**Kick-off: self-propelled vacuum telehandler for glazing**

Glazing contractors set heavy panes with a crane or a large crew. Neither works well indoors or under balconies. We want a battery-driven vacuum telehandler that one person steers on foot. We expect to sell 150 a year.

**Load and reach**
- Rated load 725 kg at 24 V. It may fall with outreach, but the machine must prevent overload.
- At least 400 kg with the upright pane 0.9 m ahead of the front tyres, and at least 400 kg with the pane's centre 3.5 m up.
- Take 725 kg from racks where the upright pane's centre is 1.0 m above the floor.

**Handling the pane**
- Tilt it from upright to flat beneath the head, turn it full circle in its own plane, and swing it 30 degrees to either side.
- Move it 150 mm sideways without driving.
- Fit panes down to 1.4 by 1.1 m, and strips 0.5 m wide and 2.5 m long.

**Getting about**
- Pass a door opening 1.0 m wide. Parts may come off for this if they do so by hand.
- Mass up to 1,300 kg, for floors and trailers.
- 3.5 km/h on the level, and short 10% ramps unladen.
- Site forklifts must be able to carry it; their forks are up to 160 by 60 mm.
- Site floors with rubble and up to 2 degrees of slope; rain and dust.
- Finished interiors: no exhaust and no oil drips. Charging from the mains.

**Safety**
- The vacuum must hold twice the rated load.
- No single failure of a hose, a pump or the supply may drop a pane. It must stay held for five minutes.
- The boom must still come down without power.

**Cost**
Works cost below €25,000. Processes and suppliers are open.

---

**Keeping 725 kg from tipping the machine**

I start with tipping, because it sets the layout. The front axle is the tipping line, so a heavy pane must travel close to it. I put the boom's pivot 1,715 mm behind that axle, on a mast that leans back 20 degrees. With the telescope 100 mm out, the upright pane stands 855 mm ahead of the axle: 725 × 0.855 = 620 kg m. At 350 mm of stroke 590 kg gives 652 kg m, and at 600 mm 455 kg gives 617. These are the first three steps of the load chart. With a margin of 1.25 the machine must hold back 1.25 × 652 = 815 kg m.

A fixed boom would be simpler. To reach 0.9 m ahead of the tyres it would hold the pane 1.19 m ahead of the axle, and 725 kg would then ask for 1.25 × 725 × 1.19 = 1,078 kg m. Full load at full stroke loses too: 1.25 × 725 × 1.555 = 1,409 kg m, or about 450 kg more ballast at its lever of 1.32 m. That breaks the 1,300 kg limit. So the boom telescopes by 800 mm, and a load pin under the lift actuators blocks outreach beyond the chart. Twelve steel slabs beside the spine, 219 kg in all, give 219 × 1.32 = 289 kg m. Batteries, chassis and mast must give the rest.

At the margin the rear wheels keep only 0.25 × 652 / 1.495 = 109 kg. Drive and brake therefore belong on the front axle, and the rear pair steers by a tiller. A bought transaxle gives 350 N m a wheel at peak, or 2 × 350 / 0.29 = 2.4 kN of thrust. A 10% ramp unladen needs about 1.5 kN with rolling drag. The 140 N m of continuous torque gives 0.97 kN, so only short ramps are allowed. Foam-filled 580 mm tyres can't go flat on rubble.

Sideways, the front tyres stand only 360 mm from the middle. Two swing-out legs put feet 1,112 mm out, and the controller keeps the boom at or below level unless both are latched out. The feet stay 8 mm off the floor, so side-shift and travel don't drag them. An inclinometer stops lifting beyond 3 degrees.

**Moving the pane**

At level, 725 kg acts 2.57 m from the pivot: 7.11 × 2.57 = 18.3 kN m. Boom and head add about 5, by estimate. Hydraulics would give cheap force, but they can drip oil on finished floors, so I use electric screws. One screw at the 256 mm lever would need 23 / 0.256 = 90 kN, above the 68 kN dynamic rating of a 25 × 5 roller screw. Two share it at 45 kN each. A 1.91 N m motor through 35:1 gives 1.91 × 35 × 0.9 × 2π × 0.85 / 0.005 = 64 kN a side. The lever is 216 mm at the bottom and 176 at the top, which gives 27.6 and 22.5 kN m against estimated needs of 21 and 14.

The outer boom is 125 mm square tube with 6 mm walls, in S355. Where the side doublers end, the pane alone puts 14.8 kN m on it, or 144 MPa. The 100 mm inner tube sees 6.3 kN m from the pane at the mouth, about 100 MPa. It slides on acetal pads with picked shims. The telescope must push 925 × 9.81 × sin 58° = 7.7 kN plus friction, and its actuator gives 12.

For tilt, a ram straight onto the head would lose its lever within 180 degrees. A rocker and link keep one throughout: 269 mm with the pane square to a level boom, 96 at 90 degrees down, and 46 at the far end. A 40 kN actuator gives 1.8 kN m there, where pane and head ask about 1.6 with the boom level. That is tight: with the boom lowered they ask more, and the last few degrees are missed at full load. Laying a pane flat doesn't need them then.

For sideways placing I slide the chassis along the front axle by 200 mm. A slide at the boom's tip would take its mass off the payload. Bronze bushes under the whole loaded weight need about 0.15 × 18.3 = 2.7 kN, and the actuator gives 6.

Yaw and rotation are by hand, on needle and tapered roller bearings. Motors, brakes and drives for two more axes would cost money where a balanced pane turns by a push. Sprung 20 mm plungers lock both. A pane 200 mm off centre loads the rotation lock with 1,422 / 0.08 = 18 kN. The yaw lock can see 32, by estimate, and its pin about 270 MPa; that is to be tested.

**Holding the glass**

An upright pane hangs on friction. I plan for 60 kPa and a friction of 0.5. Four pads, 400 mm inside the lip, pull 4 × 7.5 = 30 kN and hold 15.1 kN upright, 2.1 times the load. Pads of 340 mm inside would hold only 1.5 times.

Two circuits each feed a diagonal pair, so the pull stays centred if one fails. Each has its own pump, and a tank behind a non-return valve on the pad frame. A burst boom hose therefore doesn't empty the pads. A second valve, in each pad's elbow, does the same when a hose on the frame bursts. The pumps are fed ahead of the contactor, so the stop button leaves them running.

Four 80 × 60 × 3 mm arms carry the pads. With the pane flat, 1,778 N at 343 mm bends them to 56 MPa at the spare stem hole. The frame round them sees up to 165, by estimate. If one diagonal carries everything, both about double and the frame nears its 355 MPa yield. Before that is tested, the frame must be worked out in full, and its plates thickened if they fall short. Bolts with wing nuts give a wide layout, a small one of 1,260 × 910 mm, and an in-line one of 2,110 × 410 mm.

Hoses and the head's lead are coiled together inside the boom. They go on through the hollow spindle to a rotary union with a slip ring, so the frame can turn without end. Power and signal leads climb the mast and loop round a drum near the pivot.

**Building 150 a year**

At this volume casting patterns and press tools don't pay. Chassis, mast, head and pad frame are laser-cut plate, folded where useful and welded. Booms, legs and arms are sawn from stock tube. This asks for flat profiles, holes 0.4 mm wider than the bosses welded into them, and shims where two weldments meet. Most hinge pins are ground 42CrMo4 in bronze bushes. Small actuator housings are milled from aluminium bar. Only the pad rubber, at 600 a year, earns a mould. The transaxle, pumps, wheels and the shift, telescope and tilt actuators are bought. The lift actuators are built here round bought screws and gear motors.

The tub takes the side-shift, front axle and wheels first, then spine, steering and mast. Ballast, batteries, controls and legs follow. The boom is built on the bench, hoisted on and pinned, and the lift actuators, wrist, pad frame and pads come last. Batteries slide out sideways with their leads on. Pads come off by a detent pin.

**Check against the brief**

- 725 kg, with overload prevented: the chart and load pin stop an overload. The 815 kg m for the 1.25 margin isn't shown yet: every part's moment about the axle must be summed, and the margin tested.
- 400 kg at 0.9 m: met, 455 kg at 1,065 mm.
- 400 kg at 3.5 m: met, 455 kg with the centre at 3.86 m and the legs out. Full stroke would take it to 4.03 m, but lowered without power while square to the boom, it would pass level on a margin of 1.25 × 380 / 455 = 1.04. So beyond 600 mm of stroke the chart stops at 380 kg at every angle.
- Racks at 1.0 m: met, down to 0.76 m with 725 kg.
- Tilt, turn and swing: met, with 180 degrees of tilt, endless rotation, and yaw 40 left and 90 right. Flat beneath the head is missed with the boom above 35 degrees, and with the legs in a swung head may carry only 455 kg. Does the buyer need panes flat so high, or swung at full load with the legs in?
- 150 mm sideways: met, 200 mm with the rear wheels turned across. With the legs in and the head off straight, only 25 mm either way is allowed, a miss. Must the buyer shift swung panes like that?
- Pane sizes: met by the pads; behind a 1.4 by 1.1 m pane the arms' tips stand out about 40 mm above and below.
- 1.0 m door: met, 880 mm over the tyres with legs and pad arms off and the side-shift centred; 980 with the legs stowed.
- 1,300 kg: met by the mass budget of 1,143 kg; to be weighed.
- 3.5 km/h: met with the boom at or below level and up to half the chart's moment, 4.0; missed otherwise, when travel is held to 0.5 so that braking can't tip the machine. Is 0.5 enough for the buyer with a heavy pane? Short 10% ramp: met at peak torque.
- Forks: met with the legs off, pockets 190 × 80 mm inside; a stowed leg hangs into the rear fork's path. The balance on them is to be tested.
- 2 degrees of slope: to be tested. I estimate that 8 degrees are in hand with the legs in, and 5 if the head is swung by hand at the worst moment. Rubble: to be tested; the legs' feet clear only 8 mm as set, and 48 wound right up.
- Rain and dust: to be tested. No exhaust, 24 V and mains charging: met. No oil drips: there are no hydraulics, but the transaxle's seals are to be tested.
- Twice the load: met with a centred pane if friction is 0.5. On wet glass it may be half that, which leaves 1.06 times: missed in rain. More pads for heavy panes, or a lower wet load if the buyer agrees, must mend that, and wet glass is to be tested. Until then glass and pads must be wiped dry before each lift, under cover if it rains, and a warning plate on the mast, over the console, says so.
- Single failure and five minutes: to be tested. With a pump or the supply dead, valves and tanks must keep all four pads; what leakage they can bear for five minutes has to be worked out. One circuit alone holds an upright pane only 1.06 times, and with valves on the frame alone a hose that bursts at a pad would leave just that. So each pad's elbow has its own non-return valve, opened by the blow-off, and all four go on holding. Two of them then lack their tank and must stay tight by themselves. A valve stuck shut would hide an empty pad from the gauges, so the warning plate also asks for a look at every lip, until each pad gets a gauge of its own, which isn't in the model yet.
- Lowering without power: a hex key eases each lift motor's brake; to be tested.
- €25,000: not costed; parts and hours must be priced before release. Hand-turned axes, stock tube, cut plate and bought drives serve it.

Three more limits stay open. Beyond 600 mm of stroke the chart allows only 380 kg, and a pane lying flat on the floor can be reached only there; does the buyer lift heavier ones off it? Tilted far down, a tall pane or a frame turned to portrait meets the boom. The drive could shatter the glass, so once the pane is tilted past parallel to the boom, tilt and telescope creep at a fifth of their speed, and only while the operator holds a second button on the remote and watches the gap. A sensor that stops both drives before the glass touches has still to be designed in.

design.py (build123d, millimetres) builds the pieces and their assembly, and ends with product, the parts list, where each made piece names the folder of its shop programs. Its other words: bodies: what moves as one, the first standing still; joins: how the copies of a body hold; joints: a tree, each at 0 in the pose drawn; stops: copies that meet at the end of a range; loops: pins that close a linkage; couples: gears, screws, belts and cables; rolls: how it runs on the floor; springs: their two ends; cables: drawn only; order: each copy with the way it comes from, and how far; show: about six seconds of the product at work; along: threaded on before the wire is fixed; carries: the load of its use; yearly: how many are made in a year; spec: the ratings, loads, sizes and flows of such a product; drives: what moves each axis; tools: tool points with their payload; unit: two parts of one bought reducer or screw. Part 1 of 9:

FILE: design.py
"""Self-propelled vacuum telehandler for glazing: 24 V, 725 kg, four pads.

x is the machine's right and y its front. Plates that stand lengthwise are drawn in (y, z), as the side view has them.
"""

from functools import cache
from math import acos, atan2, cos, degrees, hypot, pi, radians, sin, tan

from build123d import *


# Plate gauges
T1, T2, T3, T5, T6, T8, T10, T13, T19, T25 = 0.91, 1.9, 3.04, 4.76, 6.35, 7.94, 9.53, 12.7, 19.05, 25.4
SIDES = (-1, 1)
HAND = {-1: "left", 1: "right"}
LEAD_IN = 0.8
EDGE_BREAK = 0.3  # brushed by hand onto the cut edges that lie open, before welding and coating
PIN_PLAY = 0.06  # off every pin's diameter
SEAT_GRIP = 0.02  # of a housing on a bearing's outer ring
BUSH_GRIP = 0.04  # by which a bush is larger than its seat
END_PLAY = 0.3  # of each pin in all, half of it at either end
WELD_GAP = 0.4  # round a boss in its cut hole
PIN_TAP = 28  # depth of the M10 holes in the pins' ends
PIN_DIMPLE = 5  # depth of the seat for a lift pin's set screw
PANEL_PLAY = 0.5  # round a button, lamp or switch in its hole
NILOS_T = 0.3  # sealing rings of the tapered bearings
THRUST_CAGE, THRUST_WASHER = (47, 30, 3), (47, 30, 1)  # needle thrust bearing AXK 3047: cage with one washer, and the other washer
THRUST_STACK = THRUST_CAGE[2] + THRUST_WASHER[2]

TILT, YAW, ROLL, LEG_SWING = 43, 10, 7, 12
SHIFT = 100

# Wheels
TYRE_R, TYRE_W, TYRE_BASE_R, LUGS = 290, 160, 274, 22
RIM_R, RIM_LIP_R, RIM_HALF, DISC_Z, DISC_T = 135, 160, 62, 20, 8
HUB_D, HUB_FLANGE_D, STUD_CIRCLE, STUDS = 100, 180, 140, 5
HUB_IN, HUB_OUT, FRONT_HUB_IN = -30, 62, -10
AXLE_D, JOURNAL_D = 50, 40
FRONT_Y, FRONT_HALF_TRACK = 1470, 360
KINGPIN_Y, REAR_HALF_TRACK = -25, 138

# Tub
TUB_X, TUB_REAR, TUB_FRONT, FLOOR_Z, TUB_TOP = 250, 390, 1100, 195, 455
FLOOR_TOP, ROOF_Z = FLOOR_Z + T6, TUB_TOP - T5
WALL_Y, TUB_SIDE_X = TUB_REAR + 4, 237
TUB_SKIN_X = TUB_SIDE_X + T6
CORE_X = 60  # half width of rails and mast, which plug into the spine
RAIL_X, RAIL_TOP = CORE_X - T8, 450
BAY_REAR, BAY_FRONT, BAY_TOP = 418, 834, 438
BATTERY_L, BATTERY_W, BATTERY_H, BATTERY_X, BATTERY_Y = 410, 176, 227, 150, 626
BATTERY_PLAY, FOAM_SQUEEZE = 3, 1  # at each end of the moulded case; foam strips take it up
POST_X, POST_Y, POST_Z = 65, 181, 212  # a terminal, from the middle of the battery's base
CLAMP_X, CLAMP_YS = 190, (560, 720)
BAY_VENTS = [(y, 425) for y in (580, 670)]
COVER_SCREWS = [(y, z) for y in (409, 843) for z in (228, 425)]
COVER_VENTS = [(645, 240), (685, 425)]
SPINE_BOLTS = [(y, 487) for y in (450, 560, 990, 1070)]
POCKET_W, POCKET_H, POCKET_YS = 200, 90, (495, 800)
LEVEL_Y, LEVEL_SCREWS = 1030, (-33, 33)  # the inclinometer, between the rails

# Side-shift
GUIDE_YS, GUIDE_Z, GUIDE_TUBE_D, GUIDE_HALF = (1330, 1610), 372, 62, 130
CARRIAGE_X = 245
CARRIAGE_FACE = CARRIAGE_X + T19
SHIFT_Y, SHIFT_Z, SHIFT_BOLT = 1215, 350, 40
AXLE_BOLTS = [(a * 36, b * 36) for a in SIDES for b in SIDES]
MOTOR_Y, MOTOR_Z = -140, -55  # traction motor, from the axle

# Front housing
HOUSING_X, HOUSING_REAR, HOUSING_FRONT, HOUSING_BOTTOM, HOUSING_TOP = 152, 1200, 1510, 420, 640
SHELF_Z = RAIL_TOP + T5
HOUSING_SCREWS = [(y, 430) for y in (1270, 1470)]
# x, y, width, length, height of what stands on the shelf
CHARGER, LIFT_DRIVE, TRACTION = (-111, 1355, 72, 230, 125), (122, 1400, 50, 160, 120), (68, 1400, 44, 150, 95)
DRIVER, CONTACTOR, FUSE = (22, 1400, 36, 150, 95), (118, 1255, 50, 56, 80), (68, 1258, 34, 60, 40)
BLADE_FUSES, FUSE_WAYS = (-63, 1263, 20, 80, 36), 7  # minus bar, battery feed, charger out and in, control, two pumps
EAR, EARTH_STUD = 10, (-85, 1213)
SHELF_SLOT_AT, SHELF_SLOT = (-2, 1251), (84, 78, 10)  # for the harness
BOARD_X, BOARD_Y, BOARD_W, BOARD_L, BOARD_T, STANDOFF = -35, 1415, 64, 150, 1.6, 10
BOARD_HOLES = [(s * 27, y) for s in SIDES for y in (-70, 0, 70)]
SOCKETS = [*[(s * 22, y) for y in (-50, -18, 48) for s in SIDES], (22, 22)]  # supply, contactor, console, key, drives, boom, legs
GLANDS = (8, 4, 8, 5, 4, 12, 8)  # the cables that pass the board's case over them
CASE, CASE_SCREWS = (72, 158, 45), (-85, 85)
VENT, VENTS = 92, [(s * 70, 552) for s in SIDES]
ISOLATOR_X, ISOLATOR_Z = 68, 595

# Spine and deck
DECK_REAR, DECK_BOTTOM, DECK_TOP = -215, 640, 785
SPINE_IN = CORE_X + T1  # shims fill the gap to rails and mast
SPINE_X = SPINE_IN + T10
SPINE_BACK = [(305, DECK_TOP), (1020, 750), (1150, 545)]
SPINE_BELLY = [(DECK_REAR + T10, DECK_BOTTOM), (210, DECK_BOTTOM), (382, 462)]
MAST_BOLTS = [(y, z) for y in (68, 272) for z in (688, 751)]
FITTED_D = 21  # the mast bolts' shanks; spine and mast are reamed together
BALLAST_BOLTS = [(-115, 727), (345, 727)]
BALLAST_PLATES, STUD_L, STUD_ROOT = 6, 220, 28  # a side, hung on two studs
CHEEK_X = SPINE_X + BALLAST_PLATES * T25
CHEEK_SCREWS = [(-190, 672), (365, 668)]
DECK_SCREW_ZS = (668, 765)
DECK_GAP, DECK_SLOT = 3, 4  # the cover stops short of the spine, and its slots allow for the plates' thickness
INLET, KEY, PANEL_STUD = (185, 735), (105, 742), (258, 735)
PANEL_SCREWS = [(y, z) for y in (25, 285) for z in (706, 768)]
HITCH_X, HITCH_DEPTH, HITCH_BOTTOM, HITCH_PIN = 64, 66, 630, (-262, 705)
HITCH_SCREWS = [(x, z) for x in (-17, 17) for z in (670, 755)]

# Steering
HEAD_TUBE_D, HEAD_TUBE_BORE, HEAD_TUBE_Z, HEAD_TUBE_L = 108, 85, 600, 187
KINGPIN_D, HEAD_BEARING_D, HEAD_BEARING_L, HEAD_CUP_L = 60, 95, 23, 17.5  # tapered roller bearings 32012
KINGPIN_FOOT_D, KINGPIN_FILLET, COLLAR_L = 76, 3, 6
COLUMN_Z, COLUMN_TOP, STOP_PIN_R, STOP_PIN_D = 235, 575, 68, 20
TILLER_Z, TILLER_HUB, TILLER_SEAT_D = 801, 56, 30
FOLD, FOLD_RANGE, FOLD_PIN_R, FOLD_PIN_ANGLE = (-287, 846), 45, 30, -20
ARM_X = TILLER_HUB / 2 - 2.5 - T5
HANDLE, HANDLE_LEAN, HANDLE_SCREWS = (-460, 998), 14, (4, 26)
TILLER_SKIN = [(-408, 892), (-466, 975)]

# Stabilizers
HINGE_X, HINGE_Y, LOWER_LUG_Z = 320, 900, 258
LEG_W, LEG_H, LEG_Z, LEG_SLOPE, LEG_REACH = 50, 100, 378, 17, 810
LEG_BOSS_Z, LEG_BOSS_L, LEG_NIPPLE_Z, LEG_SEAM = 269.3, 183.4, 312, 490
LEG_STOW = -84  # clear of the rear tyres at full lock
# Stowed, the feet span 980. For a door or a kerb each leg comes off by hand: a wing screw frees its pin, and the tyres' 880 is left.
LEG_BOLTS = [(60, 386), (-42, 396)]
JACK_POST, JACK_Z, JACK_H, KNOB_H, KNOB_HUB = 60, 80, 118, 42, 48
FOOT_D, FOOT_H, FOOT_CLEAR = 170, 32, 8
# The knob turns a nut that is captive in the post, and the keyed screw slides out of it; heights are from the post's foot
JACK_D, JACK_PITCH, JACK_SCREW_L, JACK_THREAD, FOOT_SOCKET = 20, 2.5, 170, 135, 18
JACK_POCKET, JACK_POCKET_L, JACK_GUIDE_L, JACK_NUT_L, JACK_SLEEVE = 47.5, 55, 25, 25, 30
JACK_DROP, JACK_KEY_Z, JACK_KEY, KNOB_SCREW_Z = 40, 12, 6, 125  # the sole goes 40 below the wheels' plane
BUMPER_SCREWS = (32, 86)
LATCH_D, LATCH_UP, LATCH_FROM, LATCH_TO, LATCH_PULL = 22, 100, 38, 728, 22
LATCH_BLOCK_AT, LATCH_GUIDES, LATCH_SPRING_D = 61, (165, 400, 610), 29
LUG_R, LUG_NOTCH_R, LUG_HORN_R = 84, 60, 104
LEG_SWITCH_R, LEG_SWITCH, LEG_SWITCH_SCREWS = 63.5, (40, 26, 12), [(-26, -7), (-26, 7)]  # its face from the hinge, its size, and its screws from the face
LUG_LEAD, LEG_LEAD = (-100, 40), (1000, 400)  # holes for the switch's lead, from the hinge and in the rail

# Mast
PIVOT, MAST_EAR_R, MAST_LEAN = (-245, 1585), 40, 20
MAST_FRONT = [(300, DECK_TOP), (258, 900), (-55, 1455)]
MAST_NECK = (-50, 1559, -100)  # the hollow that the boom's rear edge comes down into
MAST_X, MAST_DOUBLER = CORE_X - T10, [(26, 788), (296, 788), (256, 898), (26, 898)]
MAST_PLUG = (40, 300, 655)  # rear, front, bottom
PIVOT_BOSS_D, PIVOT_BOSS_HALF = 62, 60
PLUG_AT, PLUG_SCREWS = (-185, 1455), (-25, 25)
PUMP_LEAD = (-218, 1468)  # hole for the pump leads
CONSOLE_X, CONSOLE = 62, [(-380, 0), (-380, 25), (-485, 112), (-550, 104), (-585, 0)]  # along the mast's back, and out from it
CONSOLE_SCREWS, CONSOLE_HOLE = (-412, -448), (28, -548)
TILLER_LEAD = (-30, 50)
GAUGES = [(0, 38), (-26, 98), (26, 98)]  # across the panel, and down it
GAUGE_D, GAUGE_HOLE = 40, 41
PANEL_CORNERS = [(x, y) for x in (-52, 52) for y in (14, 122)]

# Lift actuators, measured from the lower pin
LIFT_X, LIFT_FOOT = 111, (860, 555)
LIFT_RANGE = [-24, 58]  # from a pane on the floor to full height
LIFT_SQUARE, LIFT_WALL, SPIGOT_L = 70, 3, 22  # precision tube EN 10305-5 with its inside bead scarfed
SPIGOT = LIFT_SQUARE - 2 * LIFT_WALL - 0.2  # milled to suit each batch of tube
FOOT_TOP, BLOCK_Z, BLOCK_L, GLAND_Z, GLAND_L = 45, 327, 6, 928, 12
BLOCK_SPIGOT_L, GLAND_SPIGOT_L, JOINT_EDGE = 61, 45, 10  # the screw tube keeps the strut straight, so its spigots are long
JOINT_SCREWS = (-15, 15)  # a row of four M8 at each end of the motor tube, and two rows at each end of the screw tube
MOTOR_L, MOTOR_BOLT, MOTOR_LEAD_Z, RELEASE_Z, GREASE_Z = 235, 24.75, 92, 95, 450
# An 81206 roller thrust bearing on top of the block's web carries the boom; a 32004 under it centres the screw and takes a pull
THRUST_D, THRUST_BORE, THRUST_L, THRUST_RACE, WEB_Z, WEB_T = 52, 30, 16, 4.25, 334, 14
STEADY_D, STEADY_BORE, STEADY_L = 42, 20, 15
NUT_Z, NUT_D, NUT_L, SCREW_D, SCREW_LEAD = 519, 53, 78, 25, 5
CARRIER, CARRIER_L, SHOE, SHOE_T = 61, 110, 63.6, 8
PUSH_D, PUSH_BORE, PUSH_SEAT, EYE_W, EYE_R, EYE_NECK = 45, 35, 25, 46, 33, 130
LIFT_LEAD, SHIFT_LEAD, PANEL_LEAD = (700, 540), (1150, 415), (170, 715)  # holes for leads
PLUG_HOLE = 22  # for a key or a grease brush

# Boom
BOOM_Z, BOOM, BOOM_WALL, BOOM_REAR, BOOM_MOUTH = 1610, 125, 6, -80, 1555  # drawn tube with its inside bead scarfed
INNER, INNER_REAR, INNER_TIP = 100, 710, 2315
HOOD_W, HOOD_H, HOOD_WALL, HOOD_FRONT = 90, 80, 4, 1480  # the tube that houses the telescope actuator
REACH_Z = BOOM_Z + BOOM / 2 + HOOD_H / 2
LIFT_TOP = (-20, REACH_Z)  # one pin takes both lift rods and the telescope actuator's rear eye
TOP_BOSS_D, TOP_SPIGOT_D, TOP_BOSS_IN, TOP_SCREW_X, REACH_CASE_L = 58, 49.6, HOOD_W / 2 - HOOD_WALL, 54, 1470
DOUBLER_FRONT, PIVOT_FLATS = 250, 30
PAD_L, PAD_W, PAD_T, PAD_SHIM, PAD_SCREW = 80, 70, 5, 1.21, 20  # wear pads, on shims that are picked for 0.3 to 0.8 of play
DOUBLER_X = BOOM / 2 + T10
HEEL_X, TRAY_X = DOUBLER_X + T1, BOOM / 2 + T1  # heel and tray are welded wide, and picked shims fill the gaps
HEEL_BACK = [(-303, 1610), (-345, 1735), (-345, 1886), (-290, 1886)]
HEEL_BOX_X, HEEL_BOX = 50, [(-345, 1738), (-432, 1756), (-432, 1842), (-395, 1880), (-345, 1880)]
HEEL_SCREWS = [(-270, 1725), (-200, 1725), (-270, 1650)]
CHEEK_PLUGS, HEEL_BACK_SCREW, HEEL_TOP_SCREW = [(-299, 1650), (-298, 1632)], 118, (-20, -362)
DRUM_AT, LAMP_AT, RECEIVER_AT = (-150, 1765), (-255, 1858), (-388, 1800)
LAMP_LEAD, HOSE_HOLE_Y, HOSE_HOLE = (LAMP_AT[0], 1768), 60, 50
TRAY_REAR, TRAY_FRONT, TRAY_Z, TRAY_TOP = 170, 640, 1410, 1585
TRAY_FLOOR, TRAY_SLOT_Z, TRAY_SLOT = TRAY_Z + T5, 1517, (96, 42, 8)
TRAY_TAB = (580, 1655)  # its rear edge and its top
TRAY_SCREWS = [(215, 1572), (495, 1572), (610, 1638)]
CIRCUIT_X = 31
# y, length, height of each circuit's units
FILTER, VALVE, PUMP = (215, 60, 80), (315, 76, 60), (570, 110, 85)
TRAY_BLOCK_Y, BLOCK_EARS = 440, (-35, 35)

# Wrist: u is forward and w up with the pane upright
WRIST, ROCKER_PIVOT, ANCHOR = (2385, 1565), (2150, REACH_Z), (470, 1942)
ROCKER_L, LINK_L, CRANK = 380, 460, (90, 185)
RISER_X, ROCKER_X, KNUCKLE_X, BEAM_X = INNER / 2, 38.5, 62, INNER / 2 - T6
RISER_THROAT = (2141, 1656, -26)  # the hollow that the outer boom's mouth comes up to
BEAM_REAR, BEAM_FRONT, BEAM_Z = 290, 1990, 1785
BEAM_FLOOR_Z, BEAM_BLOCK_Y = BEAM_Z + 3, 980  # the block anchors the coiled tilt lead
COIL_R, COIL_Z = 26, 1824  # the tilt actuator's three coiled leads
BEAM_RAMP = [(380, BEAM_FLOOR_Z - 28), (440, BEAM_FLOOR_Z)]  # scoops up the coiled leads as the boom retracts
GUARD_SCREWS = [(y, 1835) for y in (360, 980, 1600)]
BARREL_NOSE, BARREL_REAR, BARREL_TAIL = 200, 420, 760  # from the trunnion; the nose is kept short so that the pad frame turns past it
TILT_ROD_D, TILT_ROD_L, TILT_MOTOR, REACH_ROD_D = 40, 1420, (-120, -62), 30
TILT_LEAD_Y = -270
YAW_U, YAW_W, KNUCKLE_WEB_U, KNUCKLE_FLOOR_W = 140, 60, 66, -32
YAW_BOSS_D, YAW_BOSS_L, YAW_PIN_PLAY = 49.8, 138, 0.02
NEEDLE_D, NEEDLE_L = 37, 26  # drawn cup needle bearings HK 3026
SPOT_D, SPOT_DEPTH, YAW_SHIM = 48, 0.8, 1.52  # the fork is spot-faced after welding, and its shims are picked for 0.1 to 0.2 of play
YAW_SEAT_W = KNUCKLE_FLOOR_W + T10 - SPOT_DEPTH + YAW_SHIM
KNUCKLE_ROOF_W = YAW_SEAT_W + YAW_BOSS_L + 2 * THRUST_STACK + 0.2 + YAW_SHIM - SPOT_DEPTH
KNUCKLE_LEAD = (32, YAW_W + 10)  # hole for the hoses
YAW_LOCK_R, YAW_LOCK_ANGLE, YAW_STOP_R = 84, 45, 52
YAW_STOPS = (-90, -60, -30, 0, 40)
YOKE_FLOOR_Z, YOKE_ROOF_Z, YOKE_FACE = -80.5, 28, 84  # from the rotation axis, and from the yaw axis
YAW_SWITCH_W, YAW_CAM_R, YAW_CAM_HALF = YAW_W + YOKE_ROOF_Z + T10 / 2, 62, 15  # the switch sees the yoke's tail within 15 degrees of straight
INDEX_R, INDEX_STOPS, INDEX_ANGLE = 80, 12, 218
# The rated pane, 200 off centre, puts 32 kN on the yaw lock and 18 on the rotation lock: 270 MPa in the pin and 180 in its hole
PLUNGER_D, PLUNGER_THREAD, PLUNGER_TIP, LOCK_HOLE, LOCK_RIM = 20, 30, 30, 20.5, 20

# Pad frame, measured forward from the yaw axis
INDEX_Z, FRAME_Z, ARM_W, ARM, LIP_Z = 107, 115, 80, 60, 300
HUB_TUBE_D, HUB_TUBE_Z, HUB_TUBE_L, SPINDLE_D = 96, 108, 84, 50
PAD_X, PAD_Y, ARM_ROOT, ARM_PIN_PITCH = 735, 430, (300, 56), 110
ARM_TIP, WEB_Y = 34, 76
# Webs wall each arm's socket, so the arm bears on the plates at its end and at the mouth, and its bolts only keep it in.
# The rated pane, lying flat, gives 165 MPa and 5 mm at the pads; the union then stays 23 mm from the glass.
WEB_SIDE, WEB_END, RIB_X = 43, 128, 240  # beside and along an arm in the small layout
SOCKET_PLAY, SOCKET_WEB, LINE_WEB = 1, (30, 142), (360, 420)  # along an arm in the wide layout, and in line
SMALL_X, SMALL_Y, LINE_X, LINE_INNER_X = 425, 250, 850, 220  # the other two layouts
LIP_R, PAD_PLATE_R, PAD_BACK_Z, PAD_PORT_R, PAD_BOLT_R = 205, 164, 265, 105, 128
STEM_D, PAD_TRAVEL = 25, 15
ARM_PLAY = 0.4  # at each face of an arm in its slot, for the paint and for precision tube EN 10305-5 within 0.35
STEM_END_D, STEM_END_L, STEM_PIN_D, STEM_PIN_AT = 20, 18, 8, 7.2  # behind the arm, for a washer and a detent pin
PARKING_XS = (165, 600)  # along the arm, for the ends of the spare hose
CHECK_X, CHECK, CHECK_SCREWS = 100, (50, 70, 34), (-22, 22)  # non-return valves
PAD_GAUGE, PAD_GAUGE_D, PAD_GAUGE_H, SENSOR_L = (395, -60), 52, 22, 40
TANK_X, TANK_L, TANK_D, MANIFOLD_H, TANK_SCREWS = 150, 150, 80, 60, (-48, 48)
UNION_Z, UNION_ARM = HUB_TUBE_Z + HUB_TUBE_L + 13, 64


# ---- Sketch and feature helpers


def polar(r, angle, about=(0, 0)):
    return (about[0] + r * cos(radians(angle)), about[1] + r * sin(radians(angle)))


def heading(a, b):
    return degrees(atan2(b[1] - a[1], b[0] - a[0]))


def span(a, b):
    return hypot(b[0] - a[0], b[1] - a[1])


def ring_of(r, count, start=0):
    return [polar(r, start + 360 * k / count) for k in range(count)]


def closed(bends):
    """The face inside corners given as (way in, middle, way out), joined by straight lines."""
    edges = []
    for (a, middle, b), (following, _, _) in zip(bends, bends[1:] + bends[:1]):
        if span(a, b) > 1e-6:
            edges.append(Edge.make_three_point_arc(a, middle, b))
        if span(b, following) > 1e-6:
            edges.append(Edge.make_line(b, following))
    face = Face(Wire(edges))
    return face if face.normal_at().Z > 0 else -face


def outline(*corners):
    """A face through corners (x, y) or (x, y, fillet radius)."""
    bends = []
    for k, corner in enumerate(corners):
        at, r = corner[:2], corner[2] if len(corner) > 2 else 0
        back, on = heading(at, corners[k - 1]), heading(at, corners[(k + 1) % len(corners)])
        half = ((on - back + 180) % 360 - 180) / 2
        leg, gap = r / tan(radians(abs(half))), r / sin(radians(abs(half))) - r
        bends.append((polar(leg, back, at), polar(gap, back + half, at), polar(leg, on, at)))
    return closed(bends)


def belt(*circles):
    """The face inside a belt led anticlockwise round circles (x, y, radius); a negative radius is a hollow."""
    normals = [heading(a, b) - degrees(acos((a[2] - b[2]) / span(a, b))) for a, b in zip(circles, circles[1:] + circles[:1])]
    bends = []
    for k, (x, y, r) in enumerate(circles):
        wrap = (normals[k] - normals[k - 1]) % 360 - 360 * (r < 0)
        bends.append(tuple(polar(r, normals[k - 1] + wrap * share, (x, y)) for share in (0, 0.5, 1)))
    return closed(bends)


def rect(x0, x1, y0, y1, r=0):
    return outline((x0, y0, r), (x1, y0, r), (x1, y1, r), (x0, y1, r))


def square(w, h, r=0):
    return rect(-w / 2, w / 2, -h / 2, h / 2, r)


def disc(d, at=(0, 0)):
    return Pos(*at) * Face(Wire.make_circle(d / 2))


def hexagon(flats):
    return outline(*ring_of(flats / 2 / cos(pi / 6), 6))


def arc_slot(about, r, width, start, end):
    """A curved slot whose round ends have their centres at the two angles."""
    a, b, middle = polar(r, start, about), polar(r, end, about), (start + end) / 2
    edges = [Edge.make_three_point_arc(*(polar(r + s * width / 2, t, about) for t in (start, middle, end))) for s in SIDES]
    edges += [Edge.make_three_point_arc(*(polar(width / 2, t + way * q, c) for q in (0, 90, 180))) for c, t, way in ((a, start, -1), (b, end, 1))]
    face = Face(Wire(edges))
    return face if face.normal_at().Z > 0 else -face


def formed(path, t, r):
    """The section of a bent sheet: one face follows the path, and the thickness lies to its left."""
    ways = [heading(a, b) for a, b in zip(path, path[1:])]
    near, far = [], []
    for at, before, after in zip(path, ways[:1] + ways, ways + ways[-1:]):
        turn = (after - before + 180) % 360 - 180
        inner, outer = (r, r + t) if abs(turn) > 1e-6 else (0, 0)
        near.append((*at, outer if turn > 0 else inner))
        far.append((*polar(t / cos(radians(turn / 2)), before + turn / 2 + 90, at), inner if turn > 0 else outer))
    return outline(*near, *far[::-1])


def hollow_section(w, h, wall):
    return Face(square(w, h, 2 * wall).outer_wire(), [square(w - 2 * wall, h - 2 * wall, wall).outer_wire()])


def half_section(*corners):
    """Corners (radius, z) of a piece that is revolved about z."""
    return Plane.XZ * outline(*corners)


def sleeve_section(d, bore, z0, z1, c=LEAD_IN):
    o, i = d / 2, bore / 2
    return half_section((i, z0 + c), (i + c, z0), (o - c, z0), (o, z0 + c), (o, z1 - c), (o - c, z1), (i + c, z1), (i, z1 - c))


def seats_section(d, seat, depth, bore, z0, z1, c=LEAD_IN):
    """A housing with a bearing seat at each end."""
    o, s, i = d / 2, seat / 2, bore / 2
    low = [(i, z0 + depth), (s, z0 + depth), (s, z0 + c), (s + c, z0), (o - c, z0), (o, z0 + c)]
    return half_section(*low, *[(r, z0 + z1 - z) for r, z in low[::-1]])


def race_section(inner, outer, width, ridge_in, ridge_out):
    def wall(r, ridge, half):
        middle = [(r, 7.5 - half), (r + ridge, 7.5 - half), (r + ridge, 7.5 + half), (r, 7.5 + half)] if ridge else []
        return [(r, 0), *middle, (r, width)]

    return half_section(*wall(outer, ridge_out, 3), *wall(inner, ridge_in, 3.1)[::-1])


def holes(d, *spots, on=Plane.XY, depth=None):
    with Locations(*[on.location * Pos(*spot) for spot in spots]):
        Hole(d / 2, depth)


def window(face, on=Plane.XY, depth=60):
    extrude(on * face, depth, both=True, mode=Mode.SUBTRACT)


def pad(face, z0, z1, on=Plane.XY, mode=Mode.ADD):
    extrude(on.offset(z0) * face, z1 - z0, dir=on.z_dir, mode=mode)


def break_edges(part, axis=Axis.Z, by=chamfer):
    """All round both faces of a plate, or both ends of a tube."""
    faces = part.faces().sort_by(axis)
    by(faces[0].edges() + faces[-1].edges(), EDGE_BREAK)


def break_folded_edges(part, t):
    """All round both faces of a folded sheet of thickness t."""
    rims = [face for face in part.faces() if min(edge.length for edge in face.edges()) < t + 0.01]
    chamfer([edge for face in rims for edge in face.edges() if edge.length > t + 0.01], EDGE_BREAK)


# ---- Placing helpers

FLIP = Rot(180, 0, 0)


def side(x):
    """For a plate drawn in the side view, which starts at x."""
    return Plane.YZ.offset(x).location


def pair(x, t):
    return [side(-x - t), side(x)]


def cross(y):
    """For a plate drawn in (x, z), which starts at y and grows rearward."""
    return Plane.XZ.offset(-y).location


def outward(s, x, at):
    """On the left (-1) or right (1) side, x from the middle, with z pointing out."""
    return Pos(s * x, *at) * Rot(0, 90 * s, 0)


def both(x, *spots):
    return [outward(s, x, at) for s in SIDES for at in spots]


def slope(a, b):
    """For a plate that lies from a toward b in the side view."""
    return Pos(0, *a) * Rot(heading(a, b), 0, 0)


def ends(at, half):
    """The two ends of what lies along z about this place, each with z pointing out."""
    return [at * FLIP * Pos(0, 0, half), at * Pos(0, 0, half)]


def raised(places, z):
    return [at * Pos(0, 0, z) for at in places]


def quarters(at):
    """Four places round z, each with its own z pointing out."""
    return [at * Rot(0, 0, a) * Rot(0, 90, 0) for a in range(0, 360, 90)]


def joint_screws(at, z):
    """The four screws of a joint in a lift actuator's case."""
    return [end for x in JOINT_SCREWS for end in ends(at * Pos(x, 0, z) * Rot(90, 0, 0), LIFT_SQUARE / 2)]


def spot(at, x=0, y=0, z=0):
    return list((at * Pos(x, y, z)).position)


def toward(at, x, y, z):
    return list((at * Pos(x, y, z)).position - at.position)


# ---- Sizes that follow from the others

LIFT_L = span(LIFT_FOOT, LIFT_TOP)
LIFT_STROKE = [round(span(LIFT_FOOT, polar(span(PIVOT, LIFT_TOP), heading(PIVOT, LIFT_TOP) + a, PIVOT)) - LIFT_L) for a in LIFT_RANGE]
LIMIT_ZS = (NUT_Z - T8 + LIFT_STROKE[0] - 2, NUT_Z + CARRIER_L + LIFT_STROKE[1] + 2)  # the switches see the carrier just past the range
MOTOR_FLANGE_Z, BLOCK_TOP_Z, THRUST_Z = BLOCK_Z - SPIGOT_L, BLOCK_Z + BLOCK_L + BLOCK_SPIGOT_L, WEB_Z + WEB_T
GLAND_FOOT_Z = GLAND_Z - GLAND_SPIGOT_L
BLOCK_ROWS, GLAND_ROWS = (BLOCK_Z + BLOCK_L + JOINT_EDGE, BLOCK_TOP_Z - JOINT_EDGE), (GLAND_FOOT_Z + JOINT_EDGE, GLAND_Z - JOINT_EDGE)
PUSH_Z = NUT_Z + CARRIER_L - PUSH_SEAT
PUSH_L = LIFT_L - EYE_NECK - PUSH_Z
TOP_BOSS_L = LIFT_X - EYE_W / 2 - 0.2 - TOP_BOSS_IN
JACK_TRAVEL = [-FOOT_CLEAR - JACK_DROP, JACK_Z - FOOT_H - FOOT_CLEAR]
JACK_SCREW_Z = FOOT_CLEAR + FOOT_H - FOOT_SOCKET
JACK_KEYWAY = [JACK_Z + JACK_KEY_Z - JACK_SCREW_Z - travel for travel in JACK_TRAVEL[::-1]]  # where the key stands with the foot up, and down
JACK_NUT_Z = JACK_POCKET_L - THRUST_STACK - JACK_NUT_L
CRANK_AT = polar(hypot(*CRANK), heading((0, 0), CRANK) + TILT, WRIST)
CRANK_GAP = span(ROCKER_PIVOT, CRANK_AT)
ROCKER_ANGLE = heading(ROCKER_PIVOT, CRANK_AT) + degrees(acos((ROCKER_L**2 + CRANK_GAP**2 - LINK_L**2) / (2 * ROCKER_L * CRANK_GAP)))
TRUNNION = polar(ROCKER_L, ROCKER_ANGLE, ROCKER_PIVOT)
TILT_L = span(ANCHOR, TRUNNION)
ARM_L, ARM_ANGLE = span(ARM_ROOT, (PAD_X, PAD_Y)), heading(ARM_ROOT, (PAD_X, PAD_Y))
SMALL_ANGLE = heading(ARM_ROOT, (SMALL_X, SMALL_Y))
SOCKET_H = ARM + 2 * ARM_PLAY
ARM_Z = FRAME_Z + T6 + ARM_PLAY
STEM_L = PAD_BACK_Z - ARM_Z
FRAME_FRONT = ARM_Z + ARM + ARM_PLAY + T6
PAD_BOLTS = ring_of(PAD_BOLT_R, 3, 60)
FOLD_PIN = polar(FOLD_PIN_R, FOLD_PIN_ANGLE, FOLD)
HANDLE_HOLES = [polar(z, 90 + HANDLE_LEAN, HANDLE) for z in HANDLE_SCREWS]
YAW_LOCK = polar(YAW_LOCK_R, 90 + YAW_LOCK_ANGLE)
INDEX_LOCK = polar(INDEX_R, INDEX_ANGLE)
SHELF_UNITS = (CHARGER, LIFT_DRIVE, TRACTION, DRIVER, CONTACTOR, FUSE, BLADE_FUSES)
SHELF_SCREWS = [(x, y + s * (length / 2 + EAR)) for x, y, _, length, _ in SHELF_UNITS for s in SIDES]
STANDOFFS = [(BOARD_X + x, BOARD_Y + y) for x, y in BOARD_HOLES]
POSTS = [(BATTERY_Y + s * POST_Y, FLOOR_TOP + POST_Z) for s in SIDES]
TRAY_UNIT_SCREWS = [(s * CIRCUIT_X, y + e * (length / 2 - 12)) for s in SIDES for y, length, _ in (FILTER, VALVE, PUMP) for e in SIDES]
MOTOR_BOLTS = [(a * MOTOR_BOLT, b * MOTOR_BOLT) for a in SIDES for b in SIDES]

# ---- Where the links stand

AXLE = Pos(SHIFT, FRONT_Y, TYRE_R)
FRONT = {s: AXLE * outward(s, FRONT_HALF_TRACK, (0, 0)) for s in SIDES}
REAR = {s: outward(s, REAR_HALF_TRACK, (KINGPIN_Y, TYRE_R)) for s in SIDES}
KINGPIN = Pos(0, KINGPIN_Y, 0)
HANDLE_AT = Pos(0, *HANDLE) * Rot(HANDLE_LEAN, 0, 0)
SKIN_AT = slope(*TILLER_SKIN)
HINGE = {s: Pos(s * HINGE_X, HINGE_Y, 0) for s in SIDES}
LEG_PINS = {s: HINGE[s] * Pos(0, 0, (LOWER_LUG_Z + TUB_TOP + T10) / 2) for s in SIDES}
LEG = {s: HINGE[s] * Rot(0, 0, 90 - s * (90 - LEG_SWING)) for s in SIDES}
LEG_LINE = {s: LEG[s] * Pos(0, 0, LEG_Z) * Rot(0, LEG_SLOPE, 0) for s in SIDES}
LATCH = {s: LEG_LINE[s] * Pos(0, 0, LATCH_UP) * Rot(0, 90, 0) for s in SIDES}
JACK = {s: LEG[s] * Pos(LEG_REACH, 0, 0) * Rot(0, 0, 90 - 90 * s) for s in SIDES}
POST_AT = {s: JACK[s] * Pos(0, 0, JACK_Z) for s in SIDES}
LEG_SWITCHES = {s: LEG[s] * Pos(LEG_SWITCH_R, 0, TUB_TOP + T10) for s in SIDES}
LUG_HOLES = {s: HINGE[s] * Pos(s * LUG_LEAD[0], LUG_LEAD[1], TUB_TOP + T10) for s in SIDES}
MAST_BACK = Pos(0, *PIVOT) * Rot(90 + MAST_LEAN, 0, 0) * Pos(0, 0, MAST_EAR_R)
CONSOLE_FACE = MAST_BACK * slope(CONSOLE[1], CONSOLE[2]) * Rot(0, 180, 0)
CONSOLE_CHIN = MAST_BACK * slope(CONSOLE[2], CONSOLE[3]) * Rot(0, 180, 0)
CONSOLE_BASE = MAST_BACK * slope(CONSOLE[3], CONSOLE[4]) * Rot(0, 180, 0)
LIFT = {s: Pos(s * LIFT_X, *LIFT_FOOT) * Rot(heading(LIFT_FOOT, LIFT_TOP) - 90, 0, 0) for s in SIDES}
SPINE_PLUG = slope(*SPINE_BACK[:2]) * Pos(0, (LIFT_FOOT[0] - SPINE_BACK[0][0]) / cos(radians(heading(*SPINE_BACK[:2]))), 0)
ALONG_BOOM = Pos(0, 0, BOOM_Z) * Rot(-90, 0, 0)
BLOCK_AT = slope(HEEL_BACK[0], HEEL_BACK[1]) * Rot(0, 180, 0) * Pos(0, 70, T5)
TILT_CASE = slope(ANCHOR, TRUNNION) * Pos(0, TILT_L, 0)
ROCKER = slope(ROCKER_PIVOT, TRUNNION)
LINK = slope(CRANK_AT, TRUNNION)
KNUCKLE = Pos(0, *WRIST) * Rot(TILT, 0, 0)
YAW_PIN = KNUCKLE * Pos(0, YAW_U, YAW_SEAT_W + THRUST_STACK + YAW_BOSS_L / 2)
YOKE = KNUCKLE * Pos(0, YAW_U, YAW_W) * Rot(0, 0, YAW)
SPINDLE = YOKE * Rot(-90, 0, 0)
FRAME = SPINDLE * Rot(0, 0, ROLL)
CORNERS = [(-1, -1), (1, -1), (-1, 1), (1, 1)]  # upper left, upper right, lower left, lower right
ARMS = [FRAME * Pos(a * ARM_ROOT[0], b * ARM_ROOT[1], 0) * Rot(0, 0, b * (90 - a * (90 - ARM_ANGLE))) for a, b in CORNERS]
PADS = [at * Pos(ARM_L, 0, PAD_BACK_Z) * Rot(0, 0, turn) for at, turn in zip(ARMS, (130, -130, -130, 130))]
BOX = FRAME * Pos(0, 0, ARM_Z + ARM / 2)  # midway between the frame's plates
SOCKET_WEBS = [at * Pos(sum(SOCKET_WEB) / 2, 0, ARM_Z + ARM / 2) * Rot(90 * a * b, 0, 0) * Pos(0, 0, ARM_W / 2 + SOCKET_PLAY) for at, (a, b) in zip(ARMS, CORNERS)]
LINE_WEBS = [BOX * Pos(a * sum(LINE_WEB) / 2, 0, 0) * Rot(-90 * b, 0, 0) * Pos(0, 0, ARM_W / 2 + SOCKET_PLAY) for a, b in CORNERS]
ELBOWS = [at * Pos(PAD_PORT_R, 0, 0) * FLIP * Rot(0, 0, turn) for at, turn in zip(PADS, (-50, 50, 30, -30))]
# Under and over the frame's webs, with z pointing away from them
TANKS = {s: FRAME * Pos(s * TANK_X, WEB_Y + T5, ARM_Z + ARM / 2) * Rot(-90, 0, 0) for s in SIDES}
MANIFOLDS = {s: FRAME * Pos(s * TANK_X, -WEB_Y - T5, ARM_Z + ARM / 2) * Rot(90, 0, 0) for s in SIDES}
CHECKS = {s: FRAME * Pos(s * CHECK_X, 0, FRAME_FRONT) * Rot(0, 0, 90 - 90 * s) for s in SIDES}
SENSORS = {s: CHECKS[s] * outward(1, CHECK[0] / 2, (0, CHECK[2] / 2)) for s in SIDES}
PAD_GAUGES = {s: FRAME * Pos(s * PAD_GAUGE[0], PAD_GAUGE[1], FRAME_Z) * FLIP * Rot(0, 0, 90 + 90 * s) for s in SIDES}
PARKING = [ARMS[0] * Pos(x, -ARM_W / 2, ARM_Z + ARM / 2) * Rot(90, 0, turn) for x, turn in zip(PARKING_XS, (0, 180))]
STEM_PINS = [at * Pos(0, 0, -STEM_L - STEM_PIN_AT) * Rot(0, 90, 0) for at in PADS]
PANEL_EARTH = outward(1, -CHEEK_X - T5, PANEL_STUD) * Rot(0, 0, 90)  # inside the service panel
TRAY_BLOCK = Pos(0, TRAY_BLOCK_Y, TRAY_FLOOR)
BEAM_BLOCK = Pos(0, BEAM_BLOCK_Y, BEAM_FLOOR_Z + T5) * Rot(0, 0, 90)
YAW_PLUNGER = YOKE * Pos(*YAW_LOCK, YOKE_FLOOR_Z + T19)
INDEX_PLUNGER = SPINDLE * Pos(*INDEX_LOCK, YOKE_FACE) * FLIP
INDEX_RIDE = YOKE_FACE + PLUNGER_TIP - INDEX_Z
YAW_RIDE = KNUCKLE_FLOOR_W + T10 - YAW_W - YOKE_FLOOR_Z - T19 + PLUNGER_TIP
YAW_SWITCH = KNUCKLE * cross(KNUCKLE_WEB_U) * Pos(0, YAW_SWITCH_W)
# Pins, over their caps' faces
GUIDE_BAR_L = 2 * CARRIAGE_FACE
PIVOT_PIN_L = DOUBLER_X + HEEL_X + T3 + T8 + END_PLAY
PIVOT_FLAG = side(HEEL_X + T3) * Pos(*PIVOT) * Rot(0, 0, heading(PIVOT, HEEL_SCREWS[2]))
PIVOT_PIN = PIVOT_FLAG * Pos(0, 0, T8 + END_PLAY / 2 - PIVOT_PIN_L / 2)
PIN_SET = (40 - PIN_PLAY) / 2 - PIN_DIMPLE + 16  # from a lift pin's axis to the top of its set screw
LIFT_TOP_PIN_L = 2 * LIFT_X + EYE_W + END_PLAY
LIFT_FOOT_PIN_L = 2 * LIFT_X + LIFT_SQUARE + 4 + END_PLAY
ROCKER_PIN_L = 2 * (RISER_X + T10 + T13) + END_PLAY
ANCHOR_PIN_L = INNER + END_PLAY
WRIST_PIN_L = 2 * (KNUCKLE_X + T10) + END_PLAY
CRANK_PIN_L = 2 * (KNUCKLE_X + T10) + END_PLAY
YAW_PIN_L = KNUCKLE_ROOF_W + T10 - KNUCKLE_FLOOR_W + END_PLAY
LEG_PIN_L = TUB_TOP + T10 - LOWER_LUG_Z + END_PLAY
SLEEVE_Z = LATCH_BLOCK_AT + T19
SLEEVE_L = LATCH_GUIDES[0] - LATCH_PULL - SLEEVE_Z
LATCH_SPRING_Z = SLEEVE_Z + 18
LATCH_SPRING_L = LATCH_GUIDES[0] - LATCH_SPRING_Z
PAD_SPRING_L = STEM_L - T8 - ARM
HEAD_SEATS = [KINGPIN * Pos(0, 0, HEAD_TUBE_Z + HEAD_BEARING_L + NILOS_T) * FLIP, KINGPIN * Pos(0, 0, HEAD_TUBE_Z + HEAD_TUBE_L - HEAD_BEARING_L - NILOS_T)]
WHEEL_SEATS = {s: [REAR[s] * Pos(0, 0, HUB_IN + 18) * FLIP, REAR[s] * Pos(0, 0, HUB_OUT - 18)] for s in SIDES}
SPINDLE_SEATS = [FRAME * Pos(0, 0, HUB_TUBE_Z + 20 + NILOS_T) * FLIP, FRAME * Pos(0, 0, HUB_TUBE_Z + HUB_TUBE_L - 20 - NILOS_T)]
REAR_PADS = raised(quarters(ALONG_BOOM * Pos(0, 0, INNER_REAR + PAD_L / 2 + 5)), INNER / 2 + PAD_SHIM)
MOUTH_PADS = raised(quarters(ALONG_BOOM * Pos(0, 0, BOOM_MOUTH - PAD_L / 2 - 5)), BOOM / 2 - BOOM_WALL - PAD_SHIM - PAD_T)


# ---- Tub: welded from plate


@cache
def make_tub_floor():
    with BuildPart() as part:
        extrude(rect(-TUB_X, TUB_X, TUB_REAR, TUB_FRONT, 8), T6)
        holes(16, (0, 650), (-150, 1000), (150, 1000))  # drains
        break_edges(part)
        holes(5, *[(0, LEVEL_Y + y) for y in LEVEL_SCREWS])
    return part.part


@cache
def make_tub_rail():
    """Carries the spine at the rear, and bridges the transaxle at the front. Along the battery bay it is welded on its inner side only."""
    nose = [(1240, 225, 20), (1262, 310, 20), (1360, 332, 20), (1400, 378, 20), (1540, 378, 20), (1580, 328, 20), (1655, 328, 15), (1655, 415, 15), (1620, RAIL_TOP, 15)]
    with BuildPart() as part:
        extrude(outline((WALL_Y + T6, FLOOR_TOP), (TUB_FRONT, FLOOR_TOP), *nose, (1130, RAIL_TOP, 10), (1100, 520, 10), (WALL_Y + T6, 520, 10)), T8)
        break_edges(part)
        holes(GUIDE_TUBE_D + WELD_GAP, *[(y, GUIDE_Z) for y in GUIDE_YS])
        holes(52, (SHIFT_Y, SHIFT_Z))
        holes(8, *[(SHIFT_Y, SHIFT_Z + s * SHIFT_BOLT) for s in SIDES])
        holes(17.5, *SPINE_BOLTS)
        holes(24, SHIFT_LEAD, LEG_LEAD, *POSTS, *BAY_VENTS)  # side-shift, leg switch and battery leads, and air for the batteries
    return part.part


@cache
def make_tub_wall():
    with BuildPart() as part:
        extrude(rect(-TUB_SKIN_X, TUB_SKIN_X, FLOOR_TOP, ROOF_Z), T6)
        break_edges(part)
    return part.part


@cache
def make_tub_web():
    with BuildPart() as part:
        extrude(square(TUB_SIDE_X - CORE_X, ROOF_Z - FLOOR_TOP), T6)
    return part.part


@cache
def make_tub_side():
    bay = [(BAY_REAR, FLOOR_TOP), (BAY_REAR, BAY_TOP, 3), (BAY_FRONT, BAY_TOP, 3), (BAY_FRONT, FLOOR_TOP)]
    with BuildPart() as part:
        extrude(outline((WALL_Y + T6, FLOOR_TOP), *bay, (TUB_FRONT - 4, FLOOR_TOP), (TUB_FRONT - 4, ROOF_Z), (WALL_Y + T6, ROOF_Z)), T6)
        holes(6, *COVER_SCREWS)
    return part.part


@cache
def make_tub_roof():
    with BuildPart() as part:
        extrude(outline((CORE_X, TUB_REAR), (TUB_X, TUB_REAR, 8), (TUB_X, TUB_FRONT, 8), (CORE_X, TUB_FRONT)), T5)
        break_edges(part)
        holes(10.5, *[(CLAMP_X, y) for y in CLAMP_YS])  # for weld nuts
        holes(12, (HINGE_X + LUG_LEAD[0], HINGE_Y + LUG_LEAD[1]))
    return part.part


@cache
def make_bolt_spacer(d, bore, half):
    """Keeps two plates apart under a through bolt."""
    with BuildPart() as part:
        Cylinder(d / 2, 2 * half)
        Hole(bore / 2)
    return part.part


@cache
def make_rail_shim():
    """Shims are picked to suit the two weldments."""
    with BuildPart() as part:
        extrude(rect(420, TUB_FRONT - 4, TUB_TOP + 3, 516, 5), T1)
        holes(17.5, *SPINE_BOLTS)
    return part.part


@cache
def make_guide_tube():
    with BuildPart() as part:
        revolve(seats_section(GUIDE_TUBE_D, 46, 34, 44, -GUIDE_HALF, GUIDE_HALF))
    return part.part


@cache
def make_fork_pocket():
    with BuildPart() as part:
        extrude(hollow_section(POCKET_W, POCKET_H, 5), TUB_SKIN_X, both=True)
        break_edges(part)
    return part.part


@cache
def make_upper_lug():
    """The latch drops into one notch with the leg out and the other with it stowed; beyond each, a horn stops the latch block."""
    notch, flank = LATCH_D / 2 + 0.2, LEG_W / 2 + 0.2
    out, stowed = Rot(0, 0, LEG_SWING), Rot(0, 0, LEG_STOW)
    with BuildPart() as part:
        extrude(disc(2 * LUG_R), T10)
        extrude(out * outline((0, flank), (LUG_HORN_R, flank, 3), (LUG_HORN_R, flank + 24, 10), (20, LUG_R - 4), (0, LUG_R - 10)), T10)
        extrude(stowed * outline((0, -flank), (LUG_HORN_R, -flank, 3), (LUG_HORN_R, -flank - 50, 6), (0, -flank - 50)), T10)
        extrude(outline((-130, -92, 10), (-50, -92), (0, 0), (0, LUG_R - 4), (-130, 88, 10)), T10)
        for turn in (out, stowed):
            window(turn * rect(LUG_NOTCH_R, LUG_HORN_R, -notch, notch, 1))
        holes(30, (0, 0))
        holes(4, *[spot(out, LEG_SWITCH_R + x, y)[:2] for x, y in LEG_SWITCH_SCREWS])
        holes(12, LUG_LEAD)
    return part.part


@cache
def make_lower_lug():
    root = TUB_SKIN_X - HINGE_X
    with BuildPart() as part:
        extrude(belt((root, -44, 0), (0, 0, 40), (root, 70, 0)), T10)
        holes(30, (0, 0))
    return part.part


@cache
def make_battery_cover():
    with BuildPart() as part:
        extrude(rect(WALL_Y + 3, 852, FLOOR_TOP + 2, ROOF_Z - 2, 4), T3)
        break_edges(part)
        holes(6.6, *COVER_SCREWS)
        holes(12, *COVER_VENTS)
    return part.part


@cache
def make_battery_clamp():
    """Two screws in the tub's roof are set down on it at 1 N m and locked; its lip keeps the battery in."""
    edge = BATTERY_W / 2 + 0.2
    with BuildPart() as part:
        pad(formed([(20, 0), (edge, 0), (edge, -30)], T3, T3), -150, 150, Plane.XZ)
    return part.part


@cache
def make_battery_stop():
    """Welded on the side away from the battery."""
    with BuildPart() as part:
        extrude(square(150, 16), T10)
    return part.part


@cache
def make_foam_strip(gap):
    """Stuck on at z = 0, and pressed by the battery across the gap."""
    with BuildPart() as part:
        extrude(square(140, 9), gap + FOAM_SQUEEZE)
    return part.part


@cache
def make_shelf():
    path = [(HOUSING_X, HOUSING_BOTTOM), (HOUSING_X, SHELF_Z), (-HOUSING_X, SHELF_Z), (-HOUSING_X, HOUSING_BOTTOM)]
    with BuildPart() as part:
        pad(formed(path, T5, T5), -HOUSING_FRONT, -HOUSING_REAR, Plane.XZ)
        window(Pos(*SHELF_SLOT_AT) * square(*SHELF_SLOT), Plane.XY.offset(SHELF_Z))
        holes(5, *SHELF_SCREWS, EARTH_STUD, on=Plane.XY.offset(SHELF_Z))
        holes(3, *STANDOFFS, on=Plane.XY.offset(SHELF_Z))
        holes(4, *[(BOARD_X, BOARD_Y + y) for y in CASE_SCREWS], on=Plane.XY.offset(SHELF_Z))
        holes(5, *HOUSING_SCREWS, on=Plane.YZ)
    return part.part

def housing_end():
    return outline((-HOUSING_X, SHELF_Z), (HOUSING_X, SHELF_Z), (HOUSING_X, HOUSING_TOP - T2, 3), (-HOUSING_X, HOUSING_TOP - T2, 3))


@cache
def make_housing_rear():
    with BuildPart() as part:
        extrude(housing_end(), T3)
        holes(30 + PANEL_PLAY, (ISOLATOR_X, ISOLATOR_Z))
    return part.part


@cache
def make_housing_front():
    with BuildPart() as part:
        extrude(housing_end(), T3)
        for at in VENTS:
            window(Pos(*at) * square(VENT, VENT, 1))
    return part.part


@cache
def make_housing_cover():
    x = HOUSING_X + T2
    with BuildPart() as part:
        pad(formed([(x, HOUSING_BOTTOM), (x, HOUSING_TOP), (-x, HOUSING_TOP), (-x, HOUSING_BOTTOM)], T2, 2), -HOUSING_FRONT - 2, 2 - HOUSING_REAR, Plane.XZ)
        break_folded_edges(part, T2)
        holes(5.5, *HOUSING_SCREWS, on=Plane.YZ)
    return part.part


# ---- Front axle and wheels


@cache
def make_pin(d, length, play=PIN_PLAY):
    """A pin or guide bar with a tapped hole in each end for its caps."""
    r, z = (d - play) / 2, length / 2
    with BuildPart() as part:
        revolve(half_section((0, -z), (r - 1, -z), (r, 1 - z), (r, z - 1), (r - 1, z), (0, z)))
        holes(10, (0, 0, -z), (0, 0, z), depth=PIN_TAP)
    return part.part
